**Product**
A small folding camera drone with four rotors, sold under our consumer brand and made for us under contract.

**Who it is for**
- Walkers and travellers who want steady aerial video from something that fits a jacket pocket.
- Many of them fly only because craft under 250 g escape some registration rules.

**Targets**
- 60,000 a year.
- Take-off mass 249 g with battery; the legal limit is 250 g.
- Folded, without rotor blades: at most 160 x 95 x 70 mm.
- 30 minutes of hover on one battery, drawing 34 W.
- Rotors at 7,800 rpm in hover, to keep the noise down.
- 4K video. The view goes from straight down to 20° above level, and stays level and on course when the craft rolls 30° or swings 15° off course.
- Folds and unfolds by hand, without tools.

**Battery**
- 7.7 V nominal, to suit our two-cell charger. It is charged outside the craft.
- Changed in the field without tools; no finger has to press harder than 10 N.
- Must pass the UN 38.3 transport tests.

**Conditions**
- Outdoors in dry weather, 0 to 40 °C.
- Should survive a 1 m fall onto a hard floor in any attitude.
- A worn or broken arm or blade can be replaced at a repair desk.

**Must accept**
- microSD cards, 11 x 15 mm, and a micro USB cable.

**Cost**
- At most 95 USD ex works, packed, with one battery.

**Maker**
- A contract manufacturer of consumer electronics with its own tool room. It and its suppliers cover sheet work, machining, plastics, rubber, castings, springs, fasteners, coatings, circuit assembly, cells and small motors.

# The design

### What 249 g and 34 W allow

In hover each rotor lifts 0.249 x 9.81 / 4 = 0.61 N. Thirty minutes at 34 W takes 17 Wh. Two 8.66 Wh pouch cells in series give 17.3 Wh at 7.7 V and weigh 74 g, so every other part is short of grams.

The load cases are:

- **Flight:** thrust grows with speed squared. At 11,200 rpm a rotor gives 0.61 x (11,200 / 7,800)² = 1.26 N.
- **A 1 m fall:** 0.249 x 9.81 x 1 = 2.4 J, possibly into one leg.
- **Heat:** 1.8 W in the video processor and 0.6 W in the camera, in air of 40 °C.

### Large, slow rotors

Ideal hover power falls as the rotor grows. Four 124 mm rotors need about 11 W in the air. Some 31 W is left for them after the electronics, so motor and blade together need an efficiency of 36 %. With 100 mm rotors at that efficiency the craft draws about 41 W and stays up 25 minutes.

The front and rear axes are 144 apart, which leaves 20 between the discs.

### Choices weighed

| Question | Chosen | Rejected, and why |
|---|---|---|
| Frame | Four folding arms | Fixed arms: about 221 wide without blades |
| Fold | Front arms back, rear arms forward, on two levels | One level: both arms need the same strip beside the hull |
| Steady picture | Three-axis gimbal | Cropping: at 30° of roll a level 16:9 frame keeps 0.57 of its width, a third of the pixels |
| Rotor drive | Brushless, direct | Brushed and geared: brushes and teeth wear, and gears add noise |
| Gimbal links | Die-cast | Milled: machine time on every piece, which 95 USD can't carry at 60,000 a year |
| Battery | Pack that slides in from behind | Built-in cells: no change in the field |

### Two arms in one strip

The front arms swing back by 110° with their beams 42 to 54 above the floor. The rear arms swing forward by 115° below them, at 24 to 34 beside their hinges. The folded rear rotor must also pass under the nose's cheek, whose sloping face starts about 30 high. On an upright pin the bell's top would stay at 41 and hit it. I lean the rear pins 5° forward, which lowers the folded motor by 10.

The price is a fixed order. A folded front leg stands behind the rear hinge, so the rear arms fold first and open last.

### One hinge kit, four times

Cost decides here: all four hinges share pin, spring, cam, cap and insert.

- A 0.7 wire spring of 2.25 active coils has a rate of about 9.8 N/mm. Pressed from 6.5 to 4.4 it gives 21 N, and 26 N over the cap's lobes.
- On 40° ramps, greased, the cam lets go at about 26 N x tan 46° x 2.85 mm = 0.08 N m. In flight the rear arm sees 0.0135 N m from its motor and about 0.008 N m from thrust across the leaning pin.
- Thrust bends the hinge with 1.26 x 79.5 = 100 N mm. Seat and cap boss are about 9 apart, so each takes 11 N.
- The pin is a shoulder screw in a brass insert. It carries the spring's force through metal threads and comes out to change an arm.

### Rotor motors and blades

A 1404 motor of 2,700 rpm/V gives 3.5 mN m per ampere, so 14 mN m at its 4 A limit against a peak need of 13.5. The motor's own drag comes off that, so 11,200 rpm must be measured. The shaft runs in two ball bearings. Each blade swings on a shoulder screw and is straightened by its own spin.

### Gimbal on soft feet

The order is yaw, roll, pitch, with ranges of ±20°, ±35°, and 25° up to 90° down. Each axis has a direct motor rated at 3 mN m:

- **Pitch and roll:** even all 27 g of gimbal and camera hung 5 off the axis need only 1.3 mN m.
- **Yaw:** with the craft rolled 30°, the same 27 g hung 5 off this axis need 0.7 mN m. Reaching 100°/s in 0.05 s, at a radius of gyration of 13, adds 0.027 x 0.013² x 35 = 0.16 mN m.

The pitch motor carries one end of the camera and a 4 x 7 x 2 ball bearing the other.

Four silicone dampers hold the carrier. It should bounce at about 60 Hz, against 130 turns a second in hover, so a little under a third of the rotors' shake passes.

### Battery behind, camera ahead

The cells' centre lies 24 behind the middle of the rotors and largely balances the gimbal in the nose. The pack has a closed, flame-retardant case, three 7 A fuses against an 18.1 A peak, and a latch on each side. The barbs are undercut, so a pull draws them in.

### Materials and processes

| Pieces | Material | Process | What it asks of the shape |
|---|---|---|---|
| Shells, frame, nose, arms, covers, small caps | PC-ABS | Injection moulding | Walls mostly 0.9 to 1.05, with draft; slides for bay and vents; the leaning hinge holes are drilled in a jig |
| Battery case, end cap | PC-ABS V0 | Moulded, then welded | A slide for the latches |
| Blades, hinge caps | PA6-GF30 | Injection moulding | Blades 0.8 or thicker up to the tail |
| Hinge cams | Acetal | Injection moulding | Gate off the sliding faces |
| Carrier, lamp lenses, light guide | PC | Injection moulding | Straight pull |
| Yaw arm, roll yoke, camera back | Aluminium A380 | Die-cast, drilled, painted | Draft, and slides for the pilots |
| Pins, blade screws | Steel 23MnB4 | Cold-headed, thread rolled | Round, with a socket |
| Springs | Spring steel | Coiled, ends ground | – |
| Dampers | Silicone | Compression moulded | Parted along the axis |
| Heat plate | Aluminium 5052 | Stamped, anodised | Flat |
| Foot pads | EPDM | Die-cut | Flat strip |
| Five circuit boards | FR4 | Etched, reflowed | 0.6 thick |

We buy motors, cells, camera module, bearings, antennas, connectors, inserts and small screws.

### Wires and heat

- Three phase wires run inside each arm and round the hinge barrel to the speed controller above the battery. Each front arm also carries an antenna lead and a lamp lead.
- The two battery leads lie side by side, so that their fields cancel at the compass.
- The speed controller's lead carries 7.7 V, so it has a five-way plug. The four-way plugs carry 3.3 V.
- The video processor's pad, 12 x 12 and squeezed to 1.2, costs 1.8 x 0.0012 / (3 x 0.000144) = 5 K on the way to the heat plate. Air passes through seven belly slots and the flank vents.

### Assembly and repair

Battery, gimbal and arms are built apart. The arms go on the frame first, then the speed controller and satellite board, carrier and gimbal, main board and heat plate, top shell, nose, belly and blades. The main board's sockets face down, so they stay in reach until the belly is shut. A blade comes off with one screw. For an arm the shells come off, then its pin and two cap screws, and its motor wires are freed from their clip or bonded sleeve and unsoldered. A front arm's antenna and lamp leads are unplugged.

### Check against the brief

- **249 g: to be tested.** With boards 0.8 thick and a satellite patch 18 square the craft would come to 252.2 g. Boards 0.6 thick save 5,900 mm² x 0.2 x 0.00185 = 2.2 g, and a patch 15 square saves 1 g, at some cost in reception. That leaves 245 g plus about 4 g of glue and loose leads, so 249 g with nothing in hand. Those 4 g are a guess and the boards are drawn without most of their parts, so these must be added up and a complete craft, with its card, must be weighed.
- **Folded size: met**, about 140 x 85 x 63 against 160 x 95 x 70. Nothing holds the free blades when folded, so a strap for them must be added.
- **30 minutes: missed with a landing reserve, to be tested without.** 17.3 / 34 gives 30.5 minutes to an empty pack, so a landing reserve cuts it short. A tenth held back leaves 27 minutes, and larger cells would add grams: will the buyer take that?
- **34 W and 7,800 rpm: to be tested.** The blade's thick tail costs some efficiency.
- **4K and view angles: met in hover**, with a 4K module and 90° down, 25° up, ±35° roll, ±20° yaw against 90°, 20°, 30° and 15°. **Missed in fast flight:** a nose more than 5° down cuts into the 20° upward, and a raised nose into the view straight down. Looking 20° up while 15° off course brings a front rotor into the picture's edge. The pitch stops must move out by the steepest nose angle flown, once measured, with the camera's clearance and its view past the nose checked. Whether to crop the rotor out, at a cost in pixels, is for the buyer.
- **Tool-free folding: met**, in the fixed order: 0.08 N m is about 1 N at the motor.
- **Battery: 7.7 V and tool-free change met.** Two 3.85 V cells in series give 7.7, and two buttons free the pack. About 5 N on each button is an estimate; it and UN 38.3 are to be tested. The push and pull on the eight-way plug must be worked out too.
- **0 to 40 °C: to be tested.** At a steady 12.7 A in 45 °C air I estimate 128 °C at the pack's transistors, against 150 allowed. Full throttle is for bursts. Held at 18.1 A they would reach 45 + 83 x (18.1 / 12.7)² = 214 °C beside the cells, so the flight processor must time each burst above 12.7 A, then hold the current to that for a pause, or quick bursts would add up their heat. Tests set both times, by the cells' heat limit as well as the transistors', and long climbs slow down. The rise from air to heat plate and camera, and what the cells give at 0 °C, have still to be worked out.
- **1 m fall: missed on one leg.** Stopped in 10 mm, the craft pushes with 244 N and puts over 200 MPa into the arm's root. PC-ABS breaks far below that. I chose a replaceable arm over a heavier one, but the miss stays open. 249 g leaves nothing for a stronger arm, so will the buyer take a broken one here? Other attitudes are to be tested.
- **Repair: met**: one screw frees a blade, a pin and two screws an arm, though an arm means opening the shells and soldering.
- **Card and USB: to be tested.** Both have openings at the tail, but the wall stands 1.8 behind the board's edge, and a thick USB plug could meet it. So the USB socket overhangs the board by those 1.8, and its mouth lies flush with the wall. The card's opening is 13 wide, but its socket has still to be drawn.
- **95 USD: not costed.** The shared hinge kit, cast links and a rear arm cover that fits both sides serve it. The costing must also set cavities and cycle times for 60,000 a year.

### Still open

The model doesn't have the wider pitch stops, the burst limit, the card's socket or the blade strap yet.

- Release waits for them, for the costing, and for every sum and test named above, UN 38.3, the weighing and the lengths of a burst and its pause among them.
- It also waits for the buyer's word on flight time, the fall and the rotor in the picture.

design.py (build123d, millimetres) builds the pieces and their assembly, and ends with product, the parts list, where each made piece names the folder of its shop programs. Its other words: bodies: what moves as one, the first standing still; joins: how the copies of a body hold; joints: a tree, each at 0 in the pose drawn; stops: copies that meet at the end of a range; followers: pushed along until they touch; springs: their two ends; cables: drawn only; order: each copy with the way it comes from, and how far; show: about six seconds of the product at work; limbs: a latch, tab or flap that bends as part of its piece; yearly: how many are made in a year; spec: the ratings, loads, sizes and flows of such a product; drives: what moves each axis; tools: tool points with their payload; balances: it walks, flies, swims or balances. Part 1 of 3:

FILE: design.py
import functools
import math

from build123d import *

# The nose points to -y and the craft's left to +x; the origin lies on the floor under the middle of the four rotors.

SIDES = (1, -1)  # left, right
WALL = 0.9  # shells and frame
DRAFT, SHUT_OFF = 0.7, 3.2  # lean of a wall, and of a notch's edges
GLUE_GAP, SEAT_PLAY = 0.06, 0.1  # a side in a moulding; across a pilot

# Thread-forming screws of 1.4
SCREW_D, PILOT_D, CLEAR_D, HEAD_ROOM_D, BOSS_D = 1.4, 1.1, 1.7, 3.1, 3.2
SHELL_SCREW_L, BOARD_SCREW_L, TIP_ROOM = 5, 4, 0.4
COLLAR_D, COLLAR_H = 5.3, 0.8  # centres a shell on its screw boss

# Top shell. Rows: y, half width, height, radius of the crown, radius of the shoulder
HOOD = [(-80, 26.6, 47, 700, 2.4), (-75, 27.9, 49, 380, 2.8), (-68, 29.5, 51.6, 240, 3.6), (-58, 31.3, 54.8, 165, 4.2), (-48, 32.4, 57.6, 125, 4.2),
        (-38, 32.3, 59.8, 105, 4), (-28, 29.8, 61, 95, 4.2), (-18, 25.6, 61.7, 90, 4.5), (-9, 22.4, 62.1, 90, 4.8), (0, 21.9, 62.4, 90, 5),
        (21, 21.9, 62.7, 100, 4.8), (25, 21.9, 62.6, 100, 4.8), (29, 21.8, 61.3, 100, 5), (33, 21.8, 61.1, 100, 5), (53.5, 21.8, 61.3, 110, 4.8)]
HOOD_DRAFT, HOOD_FOOT = 1.2, 30
TAIL_Y, TAIL_R, TAIL_DROP = 61, 7.5, 3.8
NOSE_Y, NOSE_Z, NOSE_R, NOSE_LEAN, BEZEL_T = -77.4, 47.8, 140, 22, 1.5
SEAM_NOSE, RIM_Z, POCKET_Y, POCKET_Z = (-80, 38.2), 41.7, (-47.8, -27, -12.5), (52, 54.3)
FLANK_SEAM = [(-11.8, 43.6), (-6, 44.6), (-1, 46.2), (13.6, 46)]
WING = [(19, 12.8), (33, 22, 2), (33, 42.5, 2.5), (19, 50.5)]
FLARE, WING_GAP = [(20.8, 50), (22.8, 39.9, 6), (36, 35.7)], 0.5
VENT_Y, VENT_Z, VENT_PITCH, VENTS, VENT_L, VENT_W, VENT_SLANT = 9.8, 52.6, 3.8, 4, 6.8, 1.7, -47
NOSE_SLOT_Y, NOSE_SLOT_Z, NOSE_SLOT_L, NOSE_SLOT_W, NOSE_SLOT_SLANT = -61.3, 46.9, 10.5, 1.7, 10
GRILLE = [(26.2, 46.9, 0.6), (24.6, 43.4, 3), (17, 40.2, 9)]
GRILLE_SUNK, GRILLE_T, GRILLE_SLOT, COMB_PITCH, COMB_R, COMB_DEEP = 0.5, 1.2, 1.0, 1.9, 0.7, 0.3
LIP = [(15, 37.4, 2), (18.4, 34.8, 2), (22.4, 34.8, 3), (30.5, 40.6), (30.5, 52)]
COVER_EYE_W, COVER_EYE_Z, COVER_EYE_SLOT = 10.5, 36.1, (7.5, 1.0)
LIP_RELIEF = (11, 39)  # half width and top of the recess in the lip's back
BEZEL_LUG_L, FLANK_RIB = 1.4, (2, 46.6)  # behind the bezel; y and foot of the ribs that set the top shell on the hull

# Middle frame
RIDGE_Z, BELLY_SEAM, BELLY_Z, DECK_Z = 35.4, 22.5, 16.5, 40.5
BAY_Y, BAY_Z, BAY_W, BAY_DRAFT, BAY_PLAY = (-19, 53.7), (29, 51), 19.45, 0.52, 0.3
GUIDE_AT, GUIDE_W, GUIDE_L, GUIDE_PLAY = (12.5, 34.5), 2, 10, 0.1  # x and z of the ribs that centre the pack before it meets the plug
ROOF_WINDOWS, FLOOR_WINDOWS = [(8.2, BAY_Y[0], 10.5), (14, 22.5, 45.5)], [(9.5, 8, 36), (15, 32, 48)]  # half width, from y, to y
HULL_W, CHIN_Y, BULKHEAD_Y = (19.9, 20.6), -43.3, -39.3
CHIN = [(CHIN_Y + 0.3, BELLY_SEAM), (CHIN_Y - 0.3, 30), (-56, 31.6), (-67, 34.5), (-80, 36.5)]
CHEEK = [(-80, 22.5, 36.3), (-67, 22.4, 34.3), (-56, 21.6, 31.4), (-44, 20.8, 29.8), (-20, 20.8, 29.8)]  # y, then x and z of the lower edge
CHEEK_END, CHEEK_LAND = [(34.5, -37), (19, -22.8)], 1.2
POCKET_WALL_Y, POCKET_WALL_Z = -31, 52
YAW_WELL, CABLE_WELL = (12, -68.5, -40), (11, -29, -21.8)  # half width, from y, to y
AIR_SLOT_X, AIR_SLOT_W, AIR_SLOT_Z = (-7, 0, 7), 4.5, 36
LUG, LUG_Z = [(20, 28.5), (30.4, 30, 2), (31.2, 41.4, 1.5), (20, 48)], (34.8, 36.1)
REAR_STOP, REAR_STOP_Z = [(28.2, 37.6), (32, 39.4), (32, 42), (20, 49), (20, 46.4), (26.8, 42.2)], 28.5  # a wall that the open rear arm rests on
POCKET_POST, POCKET_POST_Z = [(19.6, 13.8), (24.4, 16.6), (24.4, 18.4), (19.6, 18.4)], 31.8  # the folded rear arm rests on it
SPRUE_Y, SPRUE_D = 14.2, 2.2
WIRE_GAP_Y, WIRE_GAP_X = (35, 39.6), (16.4, 23.4)
NOSE_SCREW, WING_SCREW, BELLY_SCREWS = (25.3, -56, 41.4), (22.9, 42.2, LUG_Z[1]), [(15.5, -33.2), (15.5, 52)]
PORTS, PORT_Z = [(-12, -3, 20.6), (-1, 12, 21.6)], 24.4  # micro USB and microSD: from x, to x, sill

# Bottom shell
BELLY_WALL, BELLY_DRAFT, BELLY_HORN, LOWER_WING_Z = 1.05, 9, (9.5, 12), 18.4
COOLING_Y, COOLING_L, COOLING_W = range(-10, 21, 5), 24, 2.4
BELLY_TAB_Y, BELLY_TAB_L = -17, 4  # set it between the hull's walls
FLOW_Y, FLOW_SIZE, FLOW_EYES = -30, (18, 10, 2.4), [(-5, 4.4), (1.6, 2.6), (5.6, 2.6)]  # x and diameter of each eye
KEY_XY, POWER_KEY, KEY_SLOT, KEY_GAP = (-7, 38.5), (6, 12), 1, 0.4  # the power key is a tongue: width, length to its stem
GAUGE_X, GAUGE_Y, GAUGE_D = (2.5, 5.5, 8.5, 11.5), 38.5, 1.5
PAD_AT, PAD_D, PAD_H = [(15.3, -38.9), (13, 46)], 6, 2

# Arms. Rows: distance from the hinge, half width, underside, top
FRONT_HINGE, FRONT_MOTOR, FRONT_FOLD = (27, -39.5, 41.9), (98, -72, 46.2), 110
REAR_HINGE, REAR_MOTOR, REAR_FOLD = (27.5, 33, 33.9), (97, 72, 31.2), 115
REAR_LEAN = 5  # drops the folded rear rotor under the cheek
FRONT_ROWS = [(0, 4.4, 41.9, 51.4), (12, 4.4, 41.9, 51.6), (20, 4.2, 43.5, 53.9), (35, 4, 44, 54), (56, 4, 44, 52.6), (62, 4.4, 43.4, 50.2), (67, 5.4, 42.4, 47.9), (72.5, 7, 40.9, 47.5)]
REAR_ROWS = [(0, 4.3, 24.4, 32.8), (15.5, 4.3, 24.4, 32.8), (18.5, 4.3, 24.4, 33.9), (30, 4, 24.2, 33.3), (56, 4, 24.1, 31.7), (63, 4.4, 23.9, 30.7), (69, 5.4, 23.4, 29.6),
             (74.5, 7, 23, 28.8)]
ARM_WALL, ARM_DRAFT, ARM_EDGE, COVER_T, COVER_FROM = 1.05, 1.2, 1.3, 1.05, 10.5
LEDGES, LEDGE, ROOT_WALL = (11.4, 36, 55), 0.45, 2.2  # ribs that the cover stops on; the wall across from the wire notch
POD_R, POD_RIM, POD_FLOOR, POD_SLOT = 9.1, 1.6, 1.2, (-7.4, -4, 1.9)
LEG_IN, LEG_OUT, LEG_W, LEG_SHOULDER, LEG_ROOM_W = 7, 12, (5.6, 4.3), 45, 3.0  # from the motor's axis; half widths at top and foot
LEG_BLEND = (1, 3.6, 4)  # where it starts behind the motor's axis, depth, radius
LEG_COVER_TOP = 41.5
LAMP_SLOPE, LAMP_W, LAMP_L, LAMP_T = 42, 7.6, 3.0, 1.1
LAMP_X, LAMP_Z = 9.8, 42.4  # the LED under the lens
FOOT_IN, FOOT_W, FOOT_Z, FOOT_PAD_T = 9.3, (4.4, 3.6), (13.2, 25.2), 1.5
GUARD_FROM, GUARD_H, GUARD_T = 10, 6.6, 1.05
WIRE_NOTCH = (4.8, 8.7, 5.6)  # from, to, height
ANTENNA = (0.6, 4.6, 26, 7)  # thickness, width, length, height above the floor

# Folding hinge, measured from the arm's seat toward the cap
ROOT_H, BARREL_R, BORE_R, ROOT_FLOOR = 9.5, 4.7, 3.0, 1.6
SEAT_D, SEAT_H, INSERT = 5.2, 0.5, (2.6, 2.5)  # the seat enters the arm as its lower bearing; diameter and length of its brass insert
INSERT_HOLE_D = 2.3  # the heated insert's knurl melts into this
PIN_D, PIN_THREAD, PIN_HEAD, PIN_SOCKET, PIN_PLAY = 2, (1.6, 2.5), (3.4, 1.0), (1.3, 0.8), 0.2
SPRING_WIRE, SPRING_D, SPRING_COILS, SPRING_FREE, SPRING_FITTED = 0.7, 5.5, 2.25, 6.5, 4.4  # ends closed and ground; 21 N at rest, 26 N over the lobe
CAM_T, CAM_PLAY, KEY_W, KEY_R = 1.3, 0.08, 1.6, 3.7
TOOTH_H, TOOTH_TIP, TOOTH_RAMP, TOOTH_IN, TOOTH_REST = 0.9, 0.25, 40, 0.55, 55  # with silicone grease on ramps and keys it lets go at about 0.08 N m
OPEN_STOP_Z, FOLDED_STOP_Z = 45.5, 46  # tops of the front arm's stops
SEAT_RIB = 1.5  # ties the front arm's seat to the hull
STOP_WEB = [(1.2, 1.4), (7.1, -2.6), (7.1, -5), (2.6, -5), (-0.8, -1.6)]  # ties the front arm's open stop to the seat
CAP_GAP, CAP_T, CAP_R, CAP_SCREW = 0.2, 1.6, 3.8, (-9, 4.5)
CAP_RIB_X = (15.6, 23.5, 21.9)  # ribs of the front cap's posts: inner end, outer end ahead and behind

# Rotor: a 1404 outrunner and two folding blades
BELL_R, BELL_Z, BELL_TOP_T, MAGNET_R = 8.9, (2, 9.8), 2.5, 7.2
STATOR_R, STACK_Z, COIL_Z, TEETH, MAGNETS = 7, (3.1, 6.5), (2.6, 7), 9, 12
BASE_R, BASE_T, TUBE_R, SHAFT_D, MOTOR_BEARING = 6.9, 2, 2.6, 1.5, (4, 2)
MOTOR_PCD, MOTOR_SCREW_D, MOTOR_SCREW_L = 10, 1.6, 3
BLADE_PIVOT, HUB_D, HUB_H, BLADE_PLAY = 5, 6.4, 4, 0.2
SHOULDER_D, BLADE_THREAD, BLADE_HEAD, BLADE_SOCKET = 2.8, (2, 2.5), (4.2, 1.0), (1.5, 1.1)
THREAD_RELIEF, COARSE_PITCH = 0.5, {1.4: 0.3, 1.6: 0.35, 2: 0.4}
# Rows: distance from the pivot, leading edge y, chord, pitch angle, leading edge z, thickness
BLADE = [(1.8, 2, 4.2, 14, 2.7, 2), (5, 2.9, 6.4, 18, 3.6, 1.5), (9, 3.9, 11.2, 20, 4.3, 1.1), (13, 4.6, 14.6, 21, 4.7, 0.95), (20, 4.9, 14.4, 20, 4.9, 0.9),
         (32, 4.3, 12.4, 18.5, 4.9, 0.85), (45, 3.1, 9.3, 17, 4.8, 0.8), (54, 1.8, 6.3, 15, 4.6, 0.8), (57, 0.7, 3.6, 14, 4.3, 0.8)]
CAMBER, BLADE_NOSE = 0.035, 2  # of the chord; length of the elliptic nose, in thicknesses
BLADE_WALL, RUN_OUT, TRAILING_EDGE = 0.8, 1.2, 0.2  # the section keeps the nylon's least wall until it runs out to its trailing edge
BLADE_SWING = (138, 126)  # forward and backward, until it meets the other blade's hub
# Each rotor: front or rear, side, 1 if it turns anticlockwise, where its first screw points, where its two blades point
ROTORS = {"front left": (True, 1, -1, 29, (54, 241)), "front right": (True, -1, 1, 133, (124, 321)),
          "rear left": (False, 1, 1, 116, (141, 343)), "rear right": (False, -1, -1, 57, (50, 236))}

# Gimbal and camera; sizes from the camera's centre
CAMERA, YAW_Y = (0, -63, 23), -58
BARREL_X, CAMERA_R, CAMERA_WALL = (-11.4, 11.2), 9, 1.1
SNOUT, SNOUT_Y, SNOUT_DRAFT = (-7, 8.2, 4.7), -11, 14  # from x, to x, half height
WINDOW_D, WINDOW_T, LENS_D, SENSOR, SENSOR_Y = 6.4, 0.5, 6.2, 11.2, 2.6
CAMERA_SCREW, CAMERA_SCREW_D, CAMERA_HEAD_ROOM = (-8.2, 5.7), 1.2, 2.7
SENSOR_T, CAMERA_PAD, PEDESTAL_DRAFT = 0.8, (8, 7, 1), 5  # the sensor board; the thermal pad behind it
GM_R, GM_H, GM_ROTOR_H, GM_PCD, GM_SCREW_D, GM_SCREW_L = 6.5, 5.6, 3.2, 7.6, 1.4, 3.5  # gimbal motor
WAFER_L, WAFER_HEAD = 3, (3.5, 0.5)  # screws with a wide flat head
PITCH_X, RING_R, LINK_T, LINK_W, YOKE_W, EYE_T = 9, 7.7, 1.5, 4.6, 3.6, 1.1
PITCH_COVER_X, PITCH_COVER_Y, PITCH_COVER_DRAFT = (12.7, 17.7), 9.4, 3
PITCH_RANGE, PITCH_OVERRUN, STOP_LUG, STOP_X = (-25, 90), 7, (-40, -25), (11.5, 12.4)  # a lug between these angles meets a tooth just beyond each end
IDLER_X, IDLER_BEARING, IDLER_CAP_T = -12.1, (4, 7, 2), 2.2
YOKE_Y, SEAT_PAD = 11, 0.5
YAW_Z, PILOT_H, PILOT_LEAD = 39.4, 1.2, 8  # height and lean of a motor's pilot
CARRIER_T, DAMPERS, DAMPER = 1.05, [(15.4, -65.5), (11, -33.5)], (2.1, 2.6, 4, 1.1)  # waist, neck and head diameters, head height

# Boards
BOARD_T = 0.6  # 0.8 would add 2.2 g
ESC_Y, ESC_W, ESC_Z, ESC_SCREWS = (15.5, 53.5), 16, 55.4, [(0, 18.8), (0, 49.3)]
GNSS_Y, GNSS_W, GNSS_Z, GNSS_SCREWS = (-17, 13), 14, 55.4, [(x * 11.3, y) for x in SIDES for y in (-14.3, 10.3)]
PATCH, PATCH_H = 15, 2
GIMBAL_BOARD_Y, GIMBAL_BOARD_W, GIMBAL_BOARD_Z = (-55.5, -29.5), 14.5, 49.4
GIMBAL_BOARD_SCREWS = [(x * 11.8, y) for x in SIDES for y in (-52.8, -39.5)]
MAIN_Z, MAIN_SCREWS = 24, [(x * 12.2, y) for x in SIDES for y in (-15, 28)]
MAIN_OUTLINE = [(17.3, -28, 1), (17.3, -23.4, 1), (14.9, -22.2, 1), (14.9, 48, 1), (13.2, 49.5, 1), (13.2, 58.6, 1)]
CHIP_Y, CHIP, CHIP_H, THERMAL_PAD_T, PAD_SQUEEZE = -4, 12, 1.2, 1.5, 0.3
PLATE_T, PLATE_Y, PLATE_W, PLATE_SCREWS, PLATE_SLOTS = 0.5, (-13.5, 21), 18.35, [(16.8, -9), (-16.8, -9), (16.8, 16)], (7, 12, 17)
PLATE_SLOT = (20, 2)
PHASE_X, PHASE_Y, PHASE_PITCH = 14.2, (27.5, 41.5), 4  # solder pads for the motors
ESC_POWER, ESC_PLUG, GNSS_PLUG, GIMBAL_PLUG, FLEX_PLUG = [(9.8, 18), (13.4, 18)], (-6.3, 17.9), (-4.5, -14.6), (-8.6, -31.9), (3.5, -34.4)
AERIAL_PLUG, LAMP_PLUG = (12.3, -20.6), (7, -19.3)
MAIN_PLUGS = {"gimbal": (-12, -25.7), "speed": (-2.8, -25.7), "power": (5.6, -24.6), "satellite": (13.6, -25.7), "camera": (0, -19.3), "flow": (6, -15.3)}
WIRE_CLIP, WIRE_CLIP_AT = (2.6, 9.4, 2.5, 0.6, 5), (10.3, -5)  # foot, reach, room under the finger, thickness, width
SLEEVE, SLEEVE_AT = (1.3, 4.66, 9), (20.1, 41.5)  # thickness, width, length; x and z
SWITCH, SWITCH_TRAVEL = (4.2, 3.2, 1.6, 2.5), 0.2  # length, width, body height, height over the plunger
USB_SOCKET, USB_OVERHANG = (7.5, 5.6, 2.6), 1.8  # width, depth, height; the overhang brings its mouth flush with the tail's wall

# Wires
WIRE_D, WIRE_PITCH, POWER_D, SIGNAL_D, LAMP_LEAD_D, FLEX_T, VIDEO_D = 0.8, 0.9, 1.6, 0.45, 0.6, 0.2, 0.8

# Battery
CELL, CELL_Y, TAPE_T = (30, 70, 8.4), -10.7, 0.1  # the case leaves them 9 % to swell
PACK_Y, PACK_W, PACK_STEP_Z = -18, 16.6, 38.3  # its front; above the step it is this narrow, and the latches lie outside it
PACK_BOARD, PACK_BOARD_Y, SPACER = (29, 17), -13, (14, 14, 2.5)
PLUG, PLUG_Z, PLUG_WAYS, PLUG_PITCH, PLUG_FLANGE, PLUG_BLADE = (18, 4.4), 45, 8, 2, (1.5, 0.8), (0.4, 2.6, 3.4)  # flange: reach, thickness; blade: thickness, height, length
SOCKET_SCREW_X, SOCKET_EAR_T, TAB_X, TAB_Z = 12.4, 2.1, 11, (35.6, 44.4)
DIMPLE, DIMPLE_Z = (3.5, 0.5), 38  # diameter, depth
END_CAP_Y, END_CAP_LUG = 54, (17.2, 1.2)  # inner face and length of the lugs that set it in the case
BAY_STOP = (14, 3)  # x and diameter of the pads that the pack stops on
LATCH_T, LATCH_HINGE, LATCH_TRAVEL = 1.25, (19.5, 58.3), 5.4  # the cap's corner is the spring; where it bends, and by how many degrees: about 5 N on the button
LATCH_Z, LATCH_FRONT, WEB_Y, TONGUE_X, LATCH_STOP_Y = 39.5, (48.6, 52.6), (51.8, 53.2), (17.9, 18.25, 19.1), 47  # tongue: inner face at root and tip, outer face
BARB_Y, BARB_Z, BARB, BARB_HOOK, BARB_PLAY = (41.2, 44.2), (42, 48), 1, 15, 0.45  # barb and window are undercut, so that a pull draws the barb in
GRIP_Y, GRIP_D = (51, 53.1), 1.4  # ridges on a button

# Worked out from the sizes above
BAY_TAPER = (BAY_Y[1] - BAY_Y[0]) * math.tan(math.radians(BAY_DRAFT))
BAY_MID = sum(BAY_Z) / 2
FLOOR_Z, ROOF_Z = BAY_Z[0] - WALL, BAY_Z[1] + WALL
KEY_ROOT_Y = KEY_XY[1] - POWER_KEY[1]
CAM_Z = ROOT_FLOOR + SPRING_FITTED
CAP_Z = ROOT_H + CAP_GAP
PIN_L = CAP_Z + CAP_T - SEAT_H
ROLL_Y = CAMERA[1] + YOKE_Y + LINK_T + SEAT_PAD  # face of the roll rotor
CARRIER_Z = YAW_Z + GM_H
EYE_X = PITCH_X + GM_H + LINK_T - EYE_T - 0.08  # inner face of the yoke's left arm
PEDESTAL_Y = SENSOR_Y + SENSOR_T + CAMERA_PAD[2] - PAD_SQUEEZE
PLATE_Z = MAIN_Z - CHIP_H - THERMAL_PAD_T + PAD_SQUEEZE  # upper face of the heat plate
LEAN = Pos(0, *REAR_HINGE[1:]) * Rot(REAR_LEAN, 0, 0) * Pos(0, -REAR_HINGE[1], -REAR_HINGE[2])
CUT, KEEP, ADD = Mode.SUBTRACT, Mode.INTERSECT, Mode.ADD


def tan(angle):
    return math.tan(math.radians(angle))


def polar(radius, angle):
    return radius * math.cos(math.radians(angle)), radius * math.sin(math.radians(angle))


def point(place, *xyz):
    return list((place * Pos(*xyz)).position)


def way(place, *xyz):
    return list((place * Pos(*xyz)).position - place.position)


def heading(front):
    """The left arm's direction about its hinge, and its length."""
    hinge, motor = (FRONT_HINGE, FRONT_MOTOR) if front else (REAR_HINGE, point(LEAN.inverse(), *REAR_MOTOR))
    return math.degrees(math.atan2(motor[1] - hinge[1], motor[0] - hinge[0])), math.hypot(motor[0] - hinge[0], motor[1] - hinge[1])


def arm_at(front, side, fold=0):
    x, y, _ = FRONT_HINGE if front else REAR_HINGE
    angle = heading(front)[0] + (fold if front else -fold)
    return (Pos() if front else LEAN) * Pos(side * x, y) * Rot(0, 0, angle if side > 0 else 180 - angle)


def hinge_at(front, side):
    x, y, z = FRONT_HINGE if front else REAR_HINGE
    return (Pos() if front else LEAN) * Pos(side * x, y, z) * Rot(0, 0, 90 - 90 * side) * Rot(0 if front else 180, 0, 0)


def motor_at(front, side):
    x, y, z = FRONT_MOTOR if front else REAR_MOTOR
    angle = heading(front)[0]
    return Pos(side * x, y, z) * Rot(0, 0, angle if side > 0 else 180 - angle)


def seat_in_arm(front):
    return arm_at(front, 1).inverse() * motor_at(front, 1)


# ---------------------------------------------------------------- sketches and features

def both(half):
    """A closed outline from its left half."""
    return [*half, *((-p[0], *p[1:]) for p in reversed(half))]


def flip(points, side):
    return [(side * p[0], *p[1:]) for p in points]


def rect(u0, u1, v0, v1, r=0):
    return [(u0, v0, r), (u1, v0, r), (u1, v1, r), (u0, v1, r)]


def oval(u, v, length, width, slant=0):
    c, s = polar(1, slant)
    return [(u + a * c - b * s, v + a * s + b * c, r) for a, b, r in rect(-length / 2, length / 2, -width / 2, width / 2, 0.4 * width)]


def spot(along, u, v, level):
    return Vector(*{"z": (u, v, level), "x": (level, u, v), "y": (u, level, v)}[along])


def sketch(points, level, inset=0.0, along="z"):
    """A face square to an axis, from corners (u, v) or (u, v, radius), drawn in by inset."""
    flat = [Vector(*p[:2]) for p in points]
    sense = math.copysign(1, sum(a.cross(b).Z for a, b in zip(flat, flat[1:] + flat[:1])))
    corners = []
    for k, p in enumerate(flat):
        a, b = (p - flat[k - 1]).normalized(), (flat[(k + 1) % len(flat)] - p).normalized()
        p = p + Vector(-a.Y - b.Y, a.X + b.X) * (sense * inset / (1 + a.dot(b)))
        turn = math.atan2(a.cross(b).Z, a.dot(b))
        if len(points[k]) < 3 or not points[k][2]:
            corners.append([p])
            continue
        r = max(points[k][2] - inset * sense * math.copysign(1, turn), 0.1)
        run = r * math.tan(abs(turn) / 2)
        corners.append([p - a * run, p + (b - a).normalized() * (r / math.cos(turn / 2) - r), p + b * run])
    corners = [[spot(along, p.X, p.Y, level) for p in corner] for corner in corners]
    edges = []
    for corner, after in zip(corners, corners[1:] + corners[:1]):
        edges += [Edge.make_three_point_arc(*corner)] if len(corner) == 3 else []
        edges.append(Edge.make_line(corner[-1], after[0]))
    return Face(Wire(edges))


def prism(points, start, end, draft=0.0, inset=0.0, along="z"):
    """An outline drawn from start to end along an axis, narrowing by the draft."""
    first = sketch(points, start, inset, along)
    if not draft:
        return Solid.extrude(first, spot(along, 0, 0, end - start))
    return Solid.make_loft([first.outer_wire(), sketch(points, end, inset + abs(end - start) * tan(draft), along).outer_wire()], ruled=True)


def peg(u, v, start, end, d, draft=0.0, along="z"):
    """A round of diameter d at its end, which grows toward its start by the draft."""
    plane, length = Plane(spot(along, u, v, start), z_dir=spot(along, 0, 0, end - start)), abs(end - start)
    return Solid.make_cone(d / 2 + length * tan(draft), d / 2, length, plane) if draft else Solid.make_cylinder(d / 2, length, plane)


def pad(*outline, mode=ADD, **sizes):
    add(prism(*outline, **sizes), mode=mode)


def pocket(*outline, **sizes):
    pad(*outline, mode=CUT, **sizes)


def bosses(places, *sizes, mode=ADD, **more):
    add([peg(u, v, *sizes, **more) for u, v in places], mode=mode)


def holes(places, *sizes, **more):
    bosses(places, *sizes, mode=CUT, **more)


def collar(x, y, seat):
    """Centres a screw boss that stands on that level."""
    return peg(x, y, seat - 0.3, seat + COLLAR_H, COLLAR_D, DRAFT).cut(peg(x, y, seat + 2, seat, BOSS_D + SEAT_PLAY, PILOT_LEAD))


def pair(x, y):
    return [(side * x, y) for side in SIDES]


def left_and_right(*features):
    return [*features, *(feature.mirror(Plane.YZ) for feature in features)]


def circle_of(diameter, first=0, count=3):
    return [polar(diameter / 2, first + k * 360 / count) for k in range(count)]


def turned(profile):
    """Revolves an outline of (radius, height) about z."""
    revolve(sketch(profile, 0, along="y"), Axis.Z)


def mirrored(make):
    with BuildPart() as piece:
        add(make().mirror(Plane.XZ))
    return piece.part


def between(rows, at):
    """The row at that place, on curves through the rows that never overshoot them."""
    k = min(max(sum(row[0] <= at for row in rows) - 1, 0), len(rows) - 2)
    step = rows[k + 1][0] - rows[k][0]
    t = (at - rows[k][0]) / step

    def value(i):
        rate = [(b[i] - a[i]) / (b[0] - a[0]) for a, b in zip(rows, rows[1:])]
        slope = [rate[0], *(2 * p * q / (p + q) if p * q > 0 else 0 for p, q in zip(rate, rate[1:])), rate[-1]]
        return (1 + 2 * t) * (1 - t) ** 2 * rows[k][i] + t * (1 - t) ** 2 * step * slope[k] + t * t * (3 - 2 * t) * rows[k + 1][i] + t * t * (t - 1) * step * slope[k + 1]
    return [value(i) for i in range(1, len(rows[0]))]


def straight(rows, at):
    k = min(max(sum(row[0] <= at for row in rows) - 1, 0), len(rows) - 2)
    t = (at - rows[k][0]) / (rows[k + 1][0] - rows[k][0])
    return (at, *(a + (b - a) * t for a, b in zip(rows[k][1:], rows[k + 1][1:])))


def stations(start, end, count):
    return [start + (end - start) * k / (count - 1) for k in range(count)]


# ---------------------------------------------------------------- the body's skin

def hood_section(y, half, top, crown, r, foot):
    cx = half - r
    tilt = math.asin(cx / (crown - r))
    cz = top - crown + (crown - r) * math.cos(tilt)
    arc = [(cx + dx, cz + dz) for dx, dz in (polar(r, a) for a in stations(HOOD_DRAFT, 90 - math.degrees(tilt), 3))]
    left = [(arc[0][0] + (arc[0][1] - foot) * tan(HOOD_DRAFT), foot), *arc]
    p = [Vector(x, y - (z - BAY_Z[1]) * tan(DRAFT), z) for x, z in (*left, (0, top), *flip(left[::-1], -1))]
    return Wire([Edge.make_line(*p[:2]), Edge.make_three_point_arc(*p[1:4]), Edge.make_three_point_arc(*p[3:6]),
                 Edge.make_three_point_arc(*p[5:8]), Edge.make_line(*p[7:]), Edge.make_line(p[8], p[0])])


@functools.cache
def hood(inset=0.0):
    """The dome from nose to tail, or its like that much further in."""
    sections, foot = [], HOOD_FOOT - inset
    for y in stations(HOOD[0][0], HOOD[-1][0], 42):
        (half, top, crown, r), ahead = between(HOOD, y), between(HOOD, y - 0.5)
        sections.append(hood_section(y - inset * (y == HOOD[0][0]), half - inset * math.hypot(1, 2 * (half - ahead[0])), top - inset * math.hypot(1, 2 * (top - ahead[1])), crown - inset, r - inset, foot))
    y, half, top, crown, r = HOOD[-1]
    for angle in (20, 40, 60, 78):
        c, s = polar(1, angle)
        sections.append(hood_section(y + (TAIL_R - inset) * s, half - TAIL_R + (TAIL_R - inset) * c, top - TAIL_DROP + (TAIL_DROP - inset) * c, crown - inset, r - inset - angle / 60, foot))
    return Solid.make_loft(sections)


def nose_drum(inset=0.0):
    """All that lies behind the nose's face, which is curved in plan and leans back toward its foot."""
    c, s = polar(1, NOSE_LEAN)
    axis = Vector(0, -s, c)
    return Solid.make_cylinder(NOSE_R - inset, 240, Plane(Vector(0, NOSE_Y + NOSE_R * c, NOSE_Z + NOSE_R * s) - axis * 150, x_dir=(0, c, s), z_dir=axis))


def wing(side, inset=0.0):
    """The flared fairing over a rear hinge."""
    flare = prism(flip([(10, 15), (10, FLARE[0][1]), *FLARE, (FLARE[-1][0], 15)], side), 0, 60, inset=inset, along="y")
    return prism(flip(WING, side), HOOD_FOOT - 2 - inset, 55, DRAFT, inset) & flare.moved(LEAN)


def lean_z(y, above):
    return REAR_HINGE[2] + above + (y - REAR_HINGE[1]) * tan(REAR_LEAN)


def hood_seam():
    """The top shell's lower edge, from the side."""
    wing_y, latch_top = FLANK_SEAM[-1][0] + 0.8, BAY_Z[1]
    return [SEAM_NOSE, (POCKET_Y[0], RIM_Z), (POCKET_Y[0] + 0.6, POCKET_Z[0], 1), (POCKET_Y[1] - 9, POCKET_Z[0] + 0.1, 10), (POCKET_Y[1], POCKET_Z[1], 10), (POCKET_Y[2], POCKET_Z[1], 1.5), *FLANK_SEAM, (wing_y, lean_z(wing_y, WING_GAP)),
            (END_CAP_Y - 0.5, lean_z(END_CAP_Y, WING_GAP)), (END_CAP_Y - 0.3, LATCH_Z - 0.3), (LATCH_FRONT[1] - 0.3, LATCH_Z - 0.3), (LATCH_FRONT[0] - 0.5, latch_top),
            (120, latch_top), (120, -20), (-130, -20), (-130, SEAM_NOSE[1])]


def vents():
    return [*(oval(VENT_Y + k * VENT_PITCH, VENT_Z + k * 0.25, VENT_L, VENT_W, VENT_SLANT) for k in range(VENTS)),
            oval(NOSE_SLOT_Y, NOSE_SLOT_Z, NOSE_SLOT_L, NOSE_SLOT_W, NOSE_SLOT_SLANT)]


def hull_half(y, z):
    return straight([(BAY_Y[0], HULL_W[0]), (TAIL_Y - 0.5, HULL_W[1])], max(y, BAY_Y[0]))[1] - abs(z - RIDGE_Z) * tan(DRAFT)


def flank_rib():
    """Bears on the hull half way between the screws."""
    y, foot = FLANK_RIB
    x = hull_half(y, foot) + GLUE_GAP
    lead_in = prism([(x + 0.9, foot), (x + 5, foot), (x + 5, 70), (x - 1, 70), (x - 1, foot + 3)], y - 2, y + 2, along="y")
    return prism(rect(x, x + 4, y - WALL / 2, y + WALL / 2), foot, 64, -DRAFT) & lead_in & hood(WALL / 2)


def make_top_shell():
    with BuildPart() as shell:
        add(hood())
        add([wing(side) for side in SIDES])
        add(hood(WALL), mode=CUT)
        add([wing(side, WALL) for side in SIDES], mode=CUT)
        pocket(hood_seam(), -50, 50, along="x")
        add(nose_drum(BEZEL_T), mode=KEEP)
        add([prism(vent, -50, 50, along="x") for vent in vents()], mode=CUT)
        add(left_and_right(*((peg(x, y, z + 16, z, BOSS_D, DRAFT) & skin).cut(peg(x, y, z - 1, z + SHELL_SCREW_L - 0.85, PILOT_D, DRAFT))
                             for (x, y, z), skin in ((NOSE_SCREW, hood(WALL / 2)), (WING_SCREW, wing(1, WALL / 2))))))  # screw bosses
        add(left_and_right(flank_rib()))
    return shell.part


def nose_plate(front, back):
    return (prism(rect(-40, 40, -85, -60), 28, 56) & nose_drum(front)).cut(nose_drum(back))


def grille_window(depth):
    return prism(both(GRILLE), -80, -66, along="y").cut(nose_drum(depth))


def bezel_lugs():
    """One on the deck, one under it against the hull's wall, one under the hood; the grille stops on the first and the last."""
    under, inner = DECK_Z - WALL - GLUE_GAP, HULL_W[0] - WALL - 0.5
    return [rect(inner - 0.5, inner + 3.5, DECK_Z + GLUE_GAP, DECK_Z + 3.3), rect(inner - 2, inner, under - 1, under), rect(6, 10, GRILLE[0][1] - 0.9, GRILLE[0][1] + 0.6)]


def lip_relief(left=WALL):
    """Thins the lip from behind, where the camera's side caps pass at full yaw and roll."""
    half, top = LIP_RELIEF
    return prism(rect(-half, half, COVER_EYE_Z - 2, top, 1), -69, -80, SHUT_OFF, along="y") & nose_drum(left)


def make_nose_bezel():
    with BuildPart() as bezel:
        add(nose_plate(0, BEZEL_T))
        add(hood(), mode=KEEP)
        lip = [(COVER_EYE_W / 2, COVER_EYE_Z, 0.8), (COVER_EYE_W / 2 + 0.5, LIP[0][1]), *LIP]
        pad(both(lip), -66, -80, DRAFT, along="y", mode=KEEP)
        add([prism(flip(lug, side), -80, -66, along="y") & nose_plate(BEZEL_T - 0.2, BEZEL_T + BEZEL_LUG_L) for lug in bezel_lugs() for side in SIDES])
        add([grille_window(GRILLE_SUNK + GRILLE_T + GLUE_GAP), lip_relief()], mode=CUT)
        pocket(oval(0, COVER_EYE_Z + 1.6, *COVER_EYE_SLOT), -80, -66, along="y")  # eye for the gimbal guard
    return bezel.part


def make_nose_grille():
    (x0, z0, _), (_, z1, _), (x2, z2, r2) = GRILLE
    with BuildPart() as grille:
        pad(both(GRILLE), -80, -66, inset=GLUE_GAP, along="y")
        pad(both([(x0 + 2, z0 + 2), (x0 + 2, z1 + GRILLE_SLOT + 1.6), (x2, z2 + GRILLE_SLOT, 2 * r2)]), -80, -66, along="y", mode=KEEP)  # air slot below
        add(nose_plate(GRILLE_SUNK, GRILLE_SUNK + GRILLE_T), mode=KEEP)
        combs = []
        for row in range(3):
            z = z0 - 1.25 - row * COMB_PITCH * 0.87
            for k in range(-12 + 2 * row, 13 - 2 * row - row % 2):
                x = (k + row % 2 / 2) * COMB_PITCH
                y = NOSE_Y + (NOSE_Z - z) * tan(NOSE_LEAN) + (x * x / (2 * NOSE_R) + GRILLE_SUNK + COMB_DEEP) * math.hypot(1, tan(NOSE_LEAN))
                combs.append(Solid.extrude(Face(Wire.make_polygon([Vector(x + u, y + u * x / NOSE_R - v * tan(NOSE_LEAN), z + v) for u, v in circle_of(2 * COMB_R, 30, 6)])), Vector(0, -2, 0)))
        add(combs, mode=CUT)
    return grille.part


def rim_z(y):
    return min(straight([SEAM_NOSE, (POCKET_Y[0], RIM_Z)], y)[1], RIM_Z)


@functools.cache
def cheek(side, inset=0.0):
    """The sloping flank under a shoulder, up to well above its rim."""
    sections = []
    for y in stations(CHEEK[0][0] - inset, -18, 12):
        x, z = between(CHEEK, y)
        half, rim = between(HOOD, min(y, -36))[0] + 0.2, rim_z(y)
        inner = (HULL_W[0] - 0.5 + 0.7 * inset, HULL_W[0] - 0.5 + 0.4 * inset)
        corners = [(inner[0], z + inset), (x - 0.3 * inset + 0.4, z + inset), (half - 0.1 - 1.05 * inset, rim - CHEEK_LAND + 0.45 * inset), (half + 0.4 - 1.05 * inset, 48 + inset), (inner[1], 48 + inset)]
        sections.append(Wire.make_polygon([Vector(side * u, y, v) for u, v in corners]))
    return Solid.make_loft(sections) & prism(flip([(40, -90), (40, CHEEK_END[0][1] - 5), *CHEEK_END, (10, CHEEK_END[1][1]), (10, -90)], side), 52, 25, 2, inset - 0.35)


def hull_plan():
    return both([(HULL_W[0], -85), (HULL_W[0], BAY_Y[0]), (HULL_W[1], TAIL_Y - 0.5, TAIL_R - 0.5)])


def bay(inset=0.0, start=BAY_Y[1], end=BAY_Y[0]):
    """The battery bay, or its like that much further in."""
    return prism(rect(-BAY_W, BAY_W, *BAY_Z, 2.6), start, end, BAY_DRAFT, inset + (BAY_Y[1] - start) * tan(BAY_DRAFT), along="y")


def plug_window(play):
    return rect(-PLUG[0] / 2 - play, PLUG[0] / 2 + play, PLUG_Z - PLUG[1] / 2 - play, PLUG_Z + PLUG[1] / 2 + play)


def beside_arm(fold, start, end, face, depth):
    """The outline of a stop that touches the front left arm's side at that fold."""
    half = FRONT_ROWS[0][1] + 0.03
    return [point(arm_at(True, 1, fold), s, face * t, 0)[:2] for s, t in ((start, half), (end, half), (end, half + depth), (start, half + depth))]


def rear_stop():
    """Hangs from the lug and runs back to the hull; its face leans with the open arm's side."""
    _, half, low, _ = REAR_ROWS[0]
    arm = prism([(-9, low), (half + 0.02, low), (half + 0.02 - 15 * tan(ARM_DRAFT), low + 15), (-9, low + 15)], 0, 12, along="x").moved(arm_at(False, 1))
    return (prism(REAR_STOP, LUG_Z[0] + 0.1, REAR_STOP_Z, DRAFT) & prism(LUG, LUG_Z[0] + 0.2, REAR_STOP_Z - 1, DRAFT)).cut(arm)


def rear_hinge_holes():
    """Mouth, direction, diameter and depth of the leaning holes, which are drilled."""
    out = []
    for side in SIDES:
        place = hinge_at(False, side)
        out.append((point(place, 0, 0, SEAT_H), way(place, 0, 0, -1), INSERT_HOLE_D, INSERT[1] + 2.5))
        out += [(point(place, CAP_SCREW[0], v * CAP_SCREW[1], CAP_Z), way(place, 0, 0, -1), PILOT_D, SHELL_SCREW_L - CAP_T + TIP_ROOM) for v in SIDES]
    return out


def barb_tip():
    return BAY_W - (BAY_Y[1] - BARB_Y[1]) * tan(BAY_DRAFT) + BARB, BARB_Y[1]


def barb_face(x, play=0.0):
    """A place on a barb's undercut face, or on the window's edge behind it."""
    return x, BARB_Y[1] + play + (x - barb_tip()[0]) * tan(BARB_HOOK)


def bay_guides():
    """Ribs on floor, roof and sides, each with a ramp."""
    (x, z), half, end, height = GUIDE_AT, GUIDE_W / 2, BAY_Y[0] + GUIDE_L, BAY_PLAY - GUIDE_PLAY
    mouth = height + (BAY_Y[1] - end + 3) * tan(BAY_DRAFT)
    room = [bay(height), prism(rect(-BAY_W, BAY_W, *BAY_Z, 2.6), end - 3, end + 1, -5, mouth, along="y")]
    slabs = left_and_right(*(prism(outline, BAY_Y[0] - 0.2, end, DRAFT, along="y") for outline in (rect(x - half, x + half, 20, 60), rect(x + 3, 30, z - half, z + half))))
    return [(slab & bay(-0.2, end + 1, BAY_Y[0] - 0.2)).cut(*room) for slab in slabs]

@functools.cache
def frame_moulding():
    front_y, mouth_y = BAY_Y
    with BuildPart() as frame:
        pad(hull_plan(), RIDGE_Z, BELLY_SEAM, DRAFT)
        pad(hull_plan(), RIDGE_Z, ROOF_Z + 1, DRAFT)
        pad([*CHIN[1:], (-80, DECK_Z), (POCKET_WALL_Y - 0.2, DECK_Z), (POCKET_WALL_Y, POCKET_WALL_Z - BAY_TAPER), (front_y, ROOF_Z - BAY_TAPER), (mouth_y, ROOF_Z), (mouth_y, BAY_Z[0]),
             (70, BAY_Z[0] - 0.2), (70, BELLY_SEAM - 1), (CHIN[0][0] + 0.1, BELLY_SEAM - 1)], -30, 30, along="x", mode=KEEP)
        pocket(rect(-HULL_W[0] + WALL + 0.25, HULL_W[0] - WALL - 0.25, -40, front_y - WALL), ROOF_Z + 1, DECK_Z, DRAFT)

        # cheeks, each a trough that is open to the top
        above_rim = prism([SEAM_NOSE, (POCKET_Y[0], RIM_Z), (0, RIM_Z), (0, 60), (-90, 60), (-90, SEAM_NOSE[1])], -50, 50, along="x")
        inboard = prism(rect(-HULL_W[0] - 0.4, HULL_W[0] + 0.4, -90, POCKET_WALL_Y), DECK_Z, 60)
        add([cheek(side).cut(above_rim, inboard) for side in SIDES])
        add([cheek(side, WALL) for side in SIDES], mode=CUT)

        # rooms from below: gimbal, downward sensor, main board
        room = prism(hull_plan(), BELLY_SEAM - 1, DECK_Z, DRAFT, WALL + 0.22)
        under_deck = DECK_Z - WALL
        for side_view in ([(-90, 15), (BULKHEAD_Y + 0.3, 15), (BULKHEAD_Y - 0.1, under_deck), (-90, under_deck)],
                          [(BULKHEAD_Y + WALL + 0.1, 15), (70, 15), (70, FLOOR_Z - 0.2), (front_y - WALL, FLOOR_Z + BAY_TAPER), (front_y - WALL - 0.2, under_deck), (BULKHEAD_Y + WALL + 0.5, under_deck)]):
            add(room & prism(side_view, -30, 30, along="x"), mode=CUT)
        for x in AIR_SLOT_X:
            pocket(rect(x - AIR_SLOT_W / 2, x + AIR_SLOT_W / 2, BULKHEAD_Y - 2, BULKHEAD_Y + 3), BELLY_SEAM - 1, AIR_SLOT_Z, DRAFT)
        for half, y0, y1 in (YAW_WELL, CABLE_WELL):
            pocket(rect(-half, half, y0, y1, 2), under_deck - 0.5, DECK_Z + 0.5)
        holes([p for at in DAMPERS for p in pair(*at)], under_deck - 0.5, DECK_Z + 0.5, DAMPER[1])
        add(nose_drum(BEZEL_T), mode=KEEP)

        # front hinges: seat with its rib, stops, the cap's posts with their ribs; the nose screws' bosses
        x, y, z = FRONT_HINGE
        caps = [p for v in SIDES for p in pair(x + CAP_SCREW[0], y + v * CAP_SCREW[1])]
        rib_x, *rib_ends = CAP_RIB_X
        ribs = [prism(rect(rib_x, end, v - WALL / 2, v + WALL / 2), z + ROOT_H, 28, -DRAFT) for end, v in zip(rib_ends, (y - CAP_SCREW[1], y + CAP_SCREW[1]))]
        ribs.append(prism(rect(x + CAP_SCREW[0], x, y - SEAT_RIB / 2, y + SEAT_RIB / 2), z - 0.3, 28, -DRAFT))
        web = prism(rect(x + CAP_SCREW[0] - WALL / 2, x + CAP_SCREW[0] + WALL / 2, y - CAP_SCREW[1], y + CAP_SCREW[1]), z + ROOT_H, DECK_Z - 0.2, -DRAFT)
        add(left_and_right(web, *(rib.cut(prism(rect(0, 40, -60, 0), 20, DECK_Z - 0.2)) for rib in ribs), *(rib & cheek(1, WALL / 2) for rib in ribs)))
        in_cheek = Compound([peg(x, y, 28, z + SEAT_H, SEAT_D, DRAFT),
                             prism(beside_arm(0, 3.4, 7.1, -1, 5), OPEN_STOP_Z, 28, -DRAFT, 0.02),
                             prism([point(arm_at(True, 1), s, t, 0)[:2] for s, t, _ in rect(0.3 - BARREL_R, 0, -0.6, 0.6)], z, 28, -DRAFT),  # keeps the arm seated against the thrust
                             prism([point(arm_at(True, 1), s, t, 0)[:2] for s, t in STOP_WEB], z - 0.3, 28, -DRAFT),
                             prism(beside_arm(FRONT_FOLD, 9.6, 11.4, 1, 3.6), FOLDED_STOP_Z, 28, -DRAFT),
                             peg(*NOSE_SCREW[:2], 28, NOSE_SCREW[2] + COLLAR_H, COLLAR_D, DRAFT)])
        add(left_and_right(*(part & cheek(1, WALL / 2) for part in in_cheek)))
        bosses(caps, DECK_Z - 0.2, z + CAP_Z, BOSS_D, DRAFT)
        add(left_and_right(peg(x, y, z + 1, z + SEAT_H - INSERT[1] - 1, INSERT_HOLE_D), peg(*NOSE_SCREW[:2], 25, NOSE_SCREW[2] - 1.2, HEAD_ROOM_D, DRAFT),
                           peg(*NOSE_SCREW[:2], NOSE_SCREW[2] + 2, NOSE_SCREW[2], BOSS_D + SEAT_PLAY, PILOT_LEAD),
                           peg(*NOSE_SCREW[:2], NOSE_SCREW[2] - 2, NOSE_SCREW[2] + 1, CLEAR_D)), mode=CUT)
        holes(caps, z + CAP_Z + 1, z + CAP_Z + CAP_T - SHELL_SCREW_L - 0.8, PILOT_D, DRAFT)

        # rear hinges: lug, seat, stops and the cap's bosses
        x, y, z = REAR_HINGE
        place = hinge_at(False, 1)
        add(left_and_right(prism(LUG, *LUG_Z),
                           peg(x, y, z - 1, LUG_Z[0] + 0.1, SEAT_D).cut(peg(0, 0, SEAT_H, 5, 12).moved(place)), collar(*WING_SCREW), rear_stop(),
                           prism(POCKET_POST, POCKET_POST_Z, BELLY_SEAM + 0.01, DRAFT),
                           *(peg(*point(place, CAP_SCREW[0], v * CAP_SCREW[1], CAP_Z - 2)[:2], FLOOR_Z + 0.6, BELLY_SEAM + 0.3, BOSS_D, DRAFT) for v in SIDES)))
        add(left_and_right(prism(rect(15, 24, y - 6.6, y + 8.2), 15, 30, DRAFT, -0.2) & peg(0, 0, CAP_Z, CAP_Z + 12, 40).moved(place),
                           peg(*WING_SCREW[:2], LUG_Z[0] - 1, LUG_Z[1] + 1, CLEAR_D)), mode=CUT)

        # gaps in the bay's wall and the lug: rear motor wires, the latch's barb, the latch's button
        add(left_and_right(prism(rect(WIRE_GAP_X[0], HULL_W[1] + 0.6, *WIRE_GAP_Y), ROOF_Z + 1, LUG_Z[1] + 0.3, DRAFT, -0.2),
                           prism(rect(HULL_W[1] + 0.1, WIRE_GAP_X[1], WIRE_GAP_Y[0] + 0.4, WIRE_GAP_Y[1] - 0.2, 0.5), LUG_Z[0] - 0.5, LUG_Z[1] + 0.2),
                           prism([(WIRE_GAP_X[0], BARB_Y[0] + 0.2), (23, BARB_Y[0] + 0.2), barb_face(23, BARB_PLAY), barb_face(WIRE_GAP_X[0], BARB_PLAY)], BARB_Z[0] - 0.4, ROOF_Z + 1, -DRAFT),
                           prism(rect(WIRE_GAP_X[0], 23, LATCH_FRONT[0] - 0.7, 60), ROOF_Z + 1, LATCH_Z - 0.4, DRAFT)), mode=CUT)

        # bosses for the boards, the heat plate and the bottom shell
        hole = BOARD_SCREW_L - BOARD_T + TIP_ROOM
        posts = [(ESC_SCREWS + GNSS_SCREWS, ROOF_Z - 0.8, ESC_Z, hole), (MAIN_SCREWS, FLOOR_Z + 0.8, MAIN_Z + BOARD_T, hole), (PLATE_SCREWS, FLOOR_Z + 0.8, PLATE_Z, hole + 0.8),
                 (pair(*BELLY_SCREWS[0]), under_deck + 0.2, BELLY_SEAM, hole + 1.2), (pair(*BELLY_SCREWS[1]), FLOOR_Z + 0.3, BELLY_SEAM, hole + 1.2)]
        add([peg(u, v, root, top, BOSS_D, DRAFT) for places, root, top, _ in posts for u, v in places])
        add(left_and_right(*(prism(rect(u, wall - 0.6, v - 0.5, v + 0.5), BELLY_SEAM + 1, root, -DRAFT) for (u, v), wall, root in zip(BELLY_SCREWS, HULL_W, (under_deck + 0.1, FLOOR_Z + 0.2)))))
        add([prism(rect(u, math.copysign(HULL_W[0] - 0.4, u), v - 1, v + 1), BELLY_SEAM + 0.3, FLOOR_Z + 0.8, -DRAFT) for u, v in PLATE_SCREWS])
        bosses([(0, SPRUE_Y)], ROOF_Z - 0.8, ESC_Z, SPRUE_D, 3)  # stub of the sprue
        add([peg(u, v, top + math.copysign(1, top - root), top - math.copysign(depth, top - root), PILOT_D, DRAFT) for places, root, top, depth in posts for u, v in places], mode=CUT)
        add([prism(rect(x0, x1, TAIL_Y - 2.2, TAIL_Y + 1), BELLY_SEAM - 1, PORT_Z) for x0, x1, _ in PORTS], mode=CUT)
        add(bay(start=TAIL_Y + 2), mode=CUT)

        # in the bay: guides and stops for the pack, windows, and the slot that the plug drops into
        add(bay_guides())
        bosses(pair(BAY_STOP[0], BAY_MID), front_y - 0.1, PACK_Y, BAY_STOP[1], 10, along="y")
        for (half, y0, y1), level in (*((window, ROOF_Z + 1) for window in ROOF_WINDOWS), *((window, FLOOR_Z - 1) for window in FLOOR_WINDOWS)):
            pocket(rect(-half, half, y0, y1, 2), level, BAY_MID)
        half, (reach, thick) = PLUG[0] / 2 + GLUE_GAP, PLUG_FLANGE
        pocket(rect(-half - reach - 0.2, half + reach + 0.2, front_y, front_y + thick + 1.3), ROOF_Z + 1, PLUG_Z)
        pocket(rect(-half, half, front_y - 2, front_y + 1), PLUG_Z - PLUG[1] / 2, ROOF_Z + 1, -2 * DRAFT)
    return frame.part


def make_middle_frame():
    with BuildPart() as frame:
        add(frame_moulding())
        add([Solid.make_cylinder(d / 2, depth + 1, Plane(Vector(mouth) - Vector(along), z_dir=along)) for mouth, along, d, depth in rear_hinge_holes()], mode=CUT)
    return frame.part


def belly(inset=0.0):
    """The bottom shell's body with the lower wings, or its like that much further in."""
    front, rear = (w - (RIDGE_Z - BELLY_SEAM) * tan(DRAFT) for w in HULL_W)
    plan = both([(BELLY_HORN[0], BULKHEAD_Y, 1), (BELLY_HORN[1], CHIN_Y + 0.3, 2.4), (front, CHIN_Y + 0.3, 2.4), (front, BAY_Y[0]), (rear, TAIL_Y - 0.65, TAIL_R - 0.6)])
    top = BELLY_SEAM + inset
    tray = prism(plan, top, BELLY_Z + inset, BELLY_DRAFT, inset * (1.02 - tan(BELLY_DRAFT)))
    wings = [prism(flip([(16, 11), *((x, y, r + 1) for x, y, r in WING[1:3]), (16, 52)], side), top, LOWER_WING_Z + inset, 2.5 * BELLY_DRAFT, inset * (1.1 - tan(2.5 * BELLY_DRAFT))) for side in SIDES]
    return tray.fuse(*wings).clean()


def key_outline():
    (x, y), half = KEY_XY, POWER_KEY[0] / 2
    return [(x - half, KEY_ROOT_Y - 2), (x + half, KEY_ROOT_Y - 2), (x + half, y + half, half / 2), (x - half, y + half, half / 2)]


def belly_tab():
    """Rises from the tray's wall into the hull."""
    x, foot = HULL_W[0] - WALL - 0.25 - GLUE_GAP, BELLY_Z + 0.5
    side_view = [(x - 1.2, foot), (x - 0.4, foot), (x + 0.4, BELLY_SEAM), (x, BELLY_SEAM), (x - 0.02, BELLY_SEAM + 0.8), (x - 0.3, BELLY_SEAM + 1.5), (x - 1, BELLY_SEAM + 1.5)]
    return prism(side_view, BELLY_TAB_Y - 5, BELLY_TAB_Y + 5, along="y") & prism(rect(10, 30, BELLY_TAB_Y - BELLY_TAB_L / 2, BELLY_TAB_Y + BELLY_TAB_L / 2), foot, 30, DRAFT)


def make_bottom_shell():
    floor = BELLY_Z + BELLY_WALL
    with BuildPart() as shell:
        add(belly())
        add(belly(BELLY_WALL), mode=CUT)
        screws = [p for at in BELLY_SCREWS for p in pair(*at)]
        bosses(screws, floor - 0.3, BELLY_SEAM + COLLAR_H, COLLAR_D, DRAFT)
        holes(screws, BELLY_SEAM + 2, BELLY_SEAM, BOSS_D + SEAT_PLAY, PILOT_LEAD)
        add(left_and_right(belly_tab()))
        holes(screws, BELLY_Z - 1, BELLY_SEAM - 1.1, HEAD_ROOM_D, DRAFT)
        holes(screws, BELLY_Z, BELLY_SEAM + 1, CLEAR_D)
        for y in COOLING_Y:
            pocket(oval(0, y, COOLING_L, COOLING_W), BELLY_Z - 1, floor + 1)
        for x, d in FLOW_EYES:
            holes([(x, FLOW_Y)], BELLY_Z - 1, floor + 1, d)
        add(prism(key_outline(), BELLY_Z - 1, floor + 1, inset=-KEY_SLOT).cut(prism(key_outline(), 0, 30), prism(rect(-20, 20, 0, KEY_ROOT_Y), 0, 30)), mode=CUT)
        bosses([KEY_XY], floor - 0.1, MAIN_Z - SWITCH[3] - KEY_GAP, 1.8, 2)
        holes([(x, GAUGE_Y) for x in GAUGE_X], BELLY_Z - 1, floor + 1, GAUGE_D + 0.3)
        for x0, x1, sill in PORTS:
            pocket(rect(x0, x1, TAIL_Y - 4, TAIL_Y + 1), sill, BELLY_SEAM + 1)
    return shell.part


def make_light_guide():
    """Four pipes from the charge lamps to the belly."""
    pipes = [(x - GAUGE_X[0], 0) for x in GAUGE_X]
    with BuildPart() as guide:
        pad(rect(-1.6, pipes[-1][0] + 1.6, -1.6, 1.6, 1), BELLY_WALL, BELLY_WALL + 1.2)
        bosses(pipes, BELLY_WALL + 0.1, 0, GAUGE_D)
        bosses(pipes, BELLY_WALL + 1, MAIN_Z - BELLY_Z - 1.4, GAUGE_D, 1)
    return guide.part


# ---------------------------------------------------------------- arms

def beam(rows, inset=0.0, below=0.0):
    """An arm's beam along x, or its like that much further in, which then reaches below the underside."""
    sections = []
    for s, half, low, top in rows:
        r, lean = max(ARM_EDGE - inset, 0.4), tan(ARM_DRAFT)
        roof = top - inset * 1.05
        sections.append(sketch(both([(half - inset + below * lean, low - below), (half - inset - (roof - low) * lean, roof, r)]), s, along="x").outer_wire())
    return Solid.make_loft(sections, ruled=True)


def arm_rows(front, start=0):
    rows = FRONT_ROWS if front else REAR_ROWS
    return [straight(rows, start), *rows[1:]]


def pod(front, inset=0.0):
    low = (FRONT_ROWS if front else REAR_ROWS)[-1][2]
    return peg(heading(front)[1], 0, low - 0.1 - inset, low + 10, 2 * (POD_R - inset) - 0.3, 1)


def seat_slab(front, start, end, d=40):
    return peg(0, 0, start, end, d).moved(seat_in_arm(front))


def motor_screws(front, level):
    return [point(seat_in_arm(front), x, y, level)[:2] for x, y in circle_of(MOTOR_PCD)]


def leg():
    """The front leg with the block that ties it to the pod."""
    length, low = heading(True)[1], FRONT_ROWS[-1][2]
    top, foot = LEG_W
    sections = []
    for z, half, out in ((0, foot, LEG_OUT - 0.6), (low + 1, top, LEG_OUT), (low + 8, top - 0.15, LEG_OUT - 0.15)):
        sections.append(sketch([(length + LEG_IN + 0.6 * (z == 0), -half), (length + out, -half + 0.5, 1.6), (length + out, half - 0.5, 1.6), (length + LEG_IN + 0.6 * (z == 0), half)], z).outer_wire())
    return Solid.make_loft(sections, ruled=True)


def leg_room(start, end, inset=0.0):
    length = heading(True)[1]
    return prism(rect(length + 3, length + LEG_OUT - 1.7, -LEG_ROOM_W - 0.2, LEG_ROOM_W + 0.2), start, end, 0.55, inset + start * tan(0.55))


def lamp_at():
    """On the slope above the leg, z along its normal."""
    return Pos(heading(True)[1] + LEG_OUT, 0, LEG_SHOULDER) * Rot(0, LAMP_SLOPE, 0)


def lamp_outline():
    out = heading(True)[1] + LEG_OUT - 0.55
    return rect(out - LAMP_L * polar(1, LAMP_SLOPE)[0], out, -LAMP_W / 2, LAMP_W / 2, 0.7)


def arm_root(front):
    """Cuts the hinge's bore with its two keyways, and the recess for the seat."""
    place = arm_at(front, 1).inverse() * hinge_at(front, 1) * Rot(0, 0, -TOOTH_REST)
    add([part.moved(place) for part in (peg(0, 0, ROOT_H + 1, ROOT_FLOOR, 2 * BORE_R, 0.55),
                                        prism(rect(-KEY_R, KEY_R, -KEY_W / 2, KEY_W / 2), ROOT_H + 1, CAM_Z - 1.2, 0.55, -0.04),
                                        peg(0, 0, -1, 3, PIN_D + PIN_PLAY), peg(0, 0, -1, SEAT_H, SEAT_D + 1.5 * SEAT_PLAY, PILOT_LEAD))], mode=CUT)
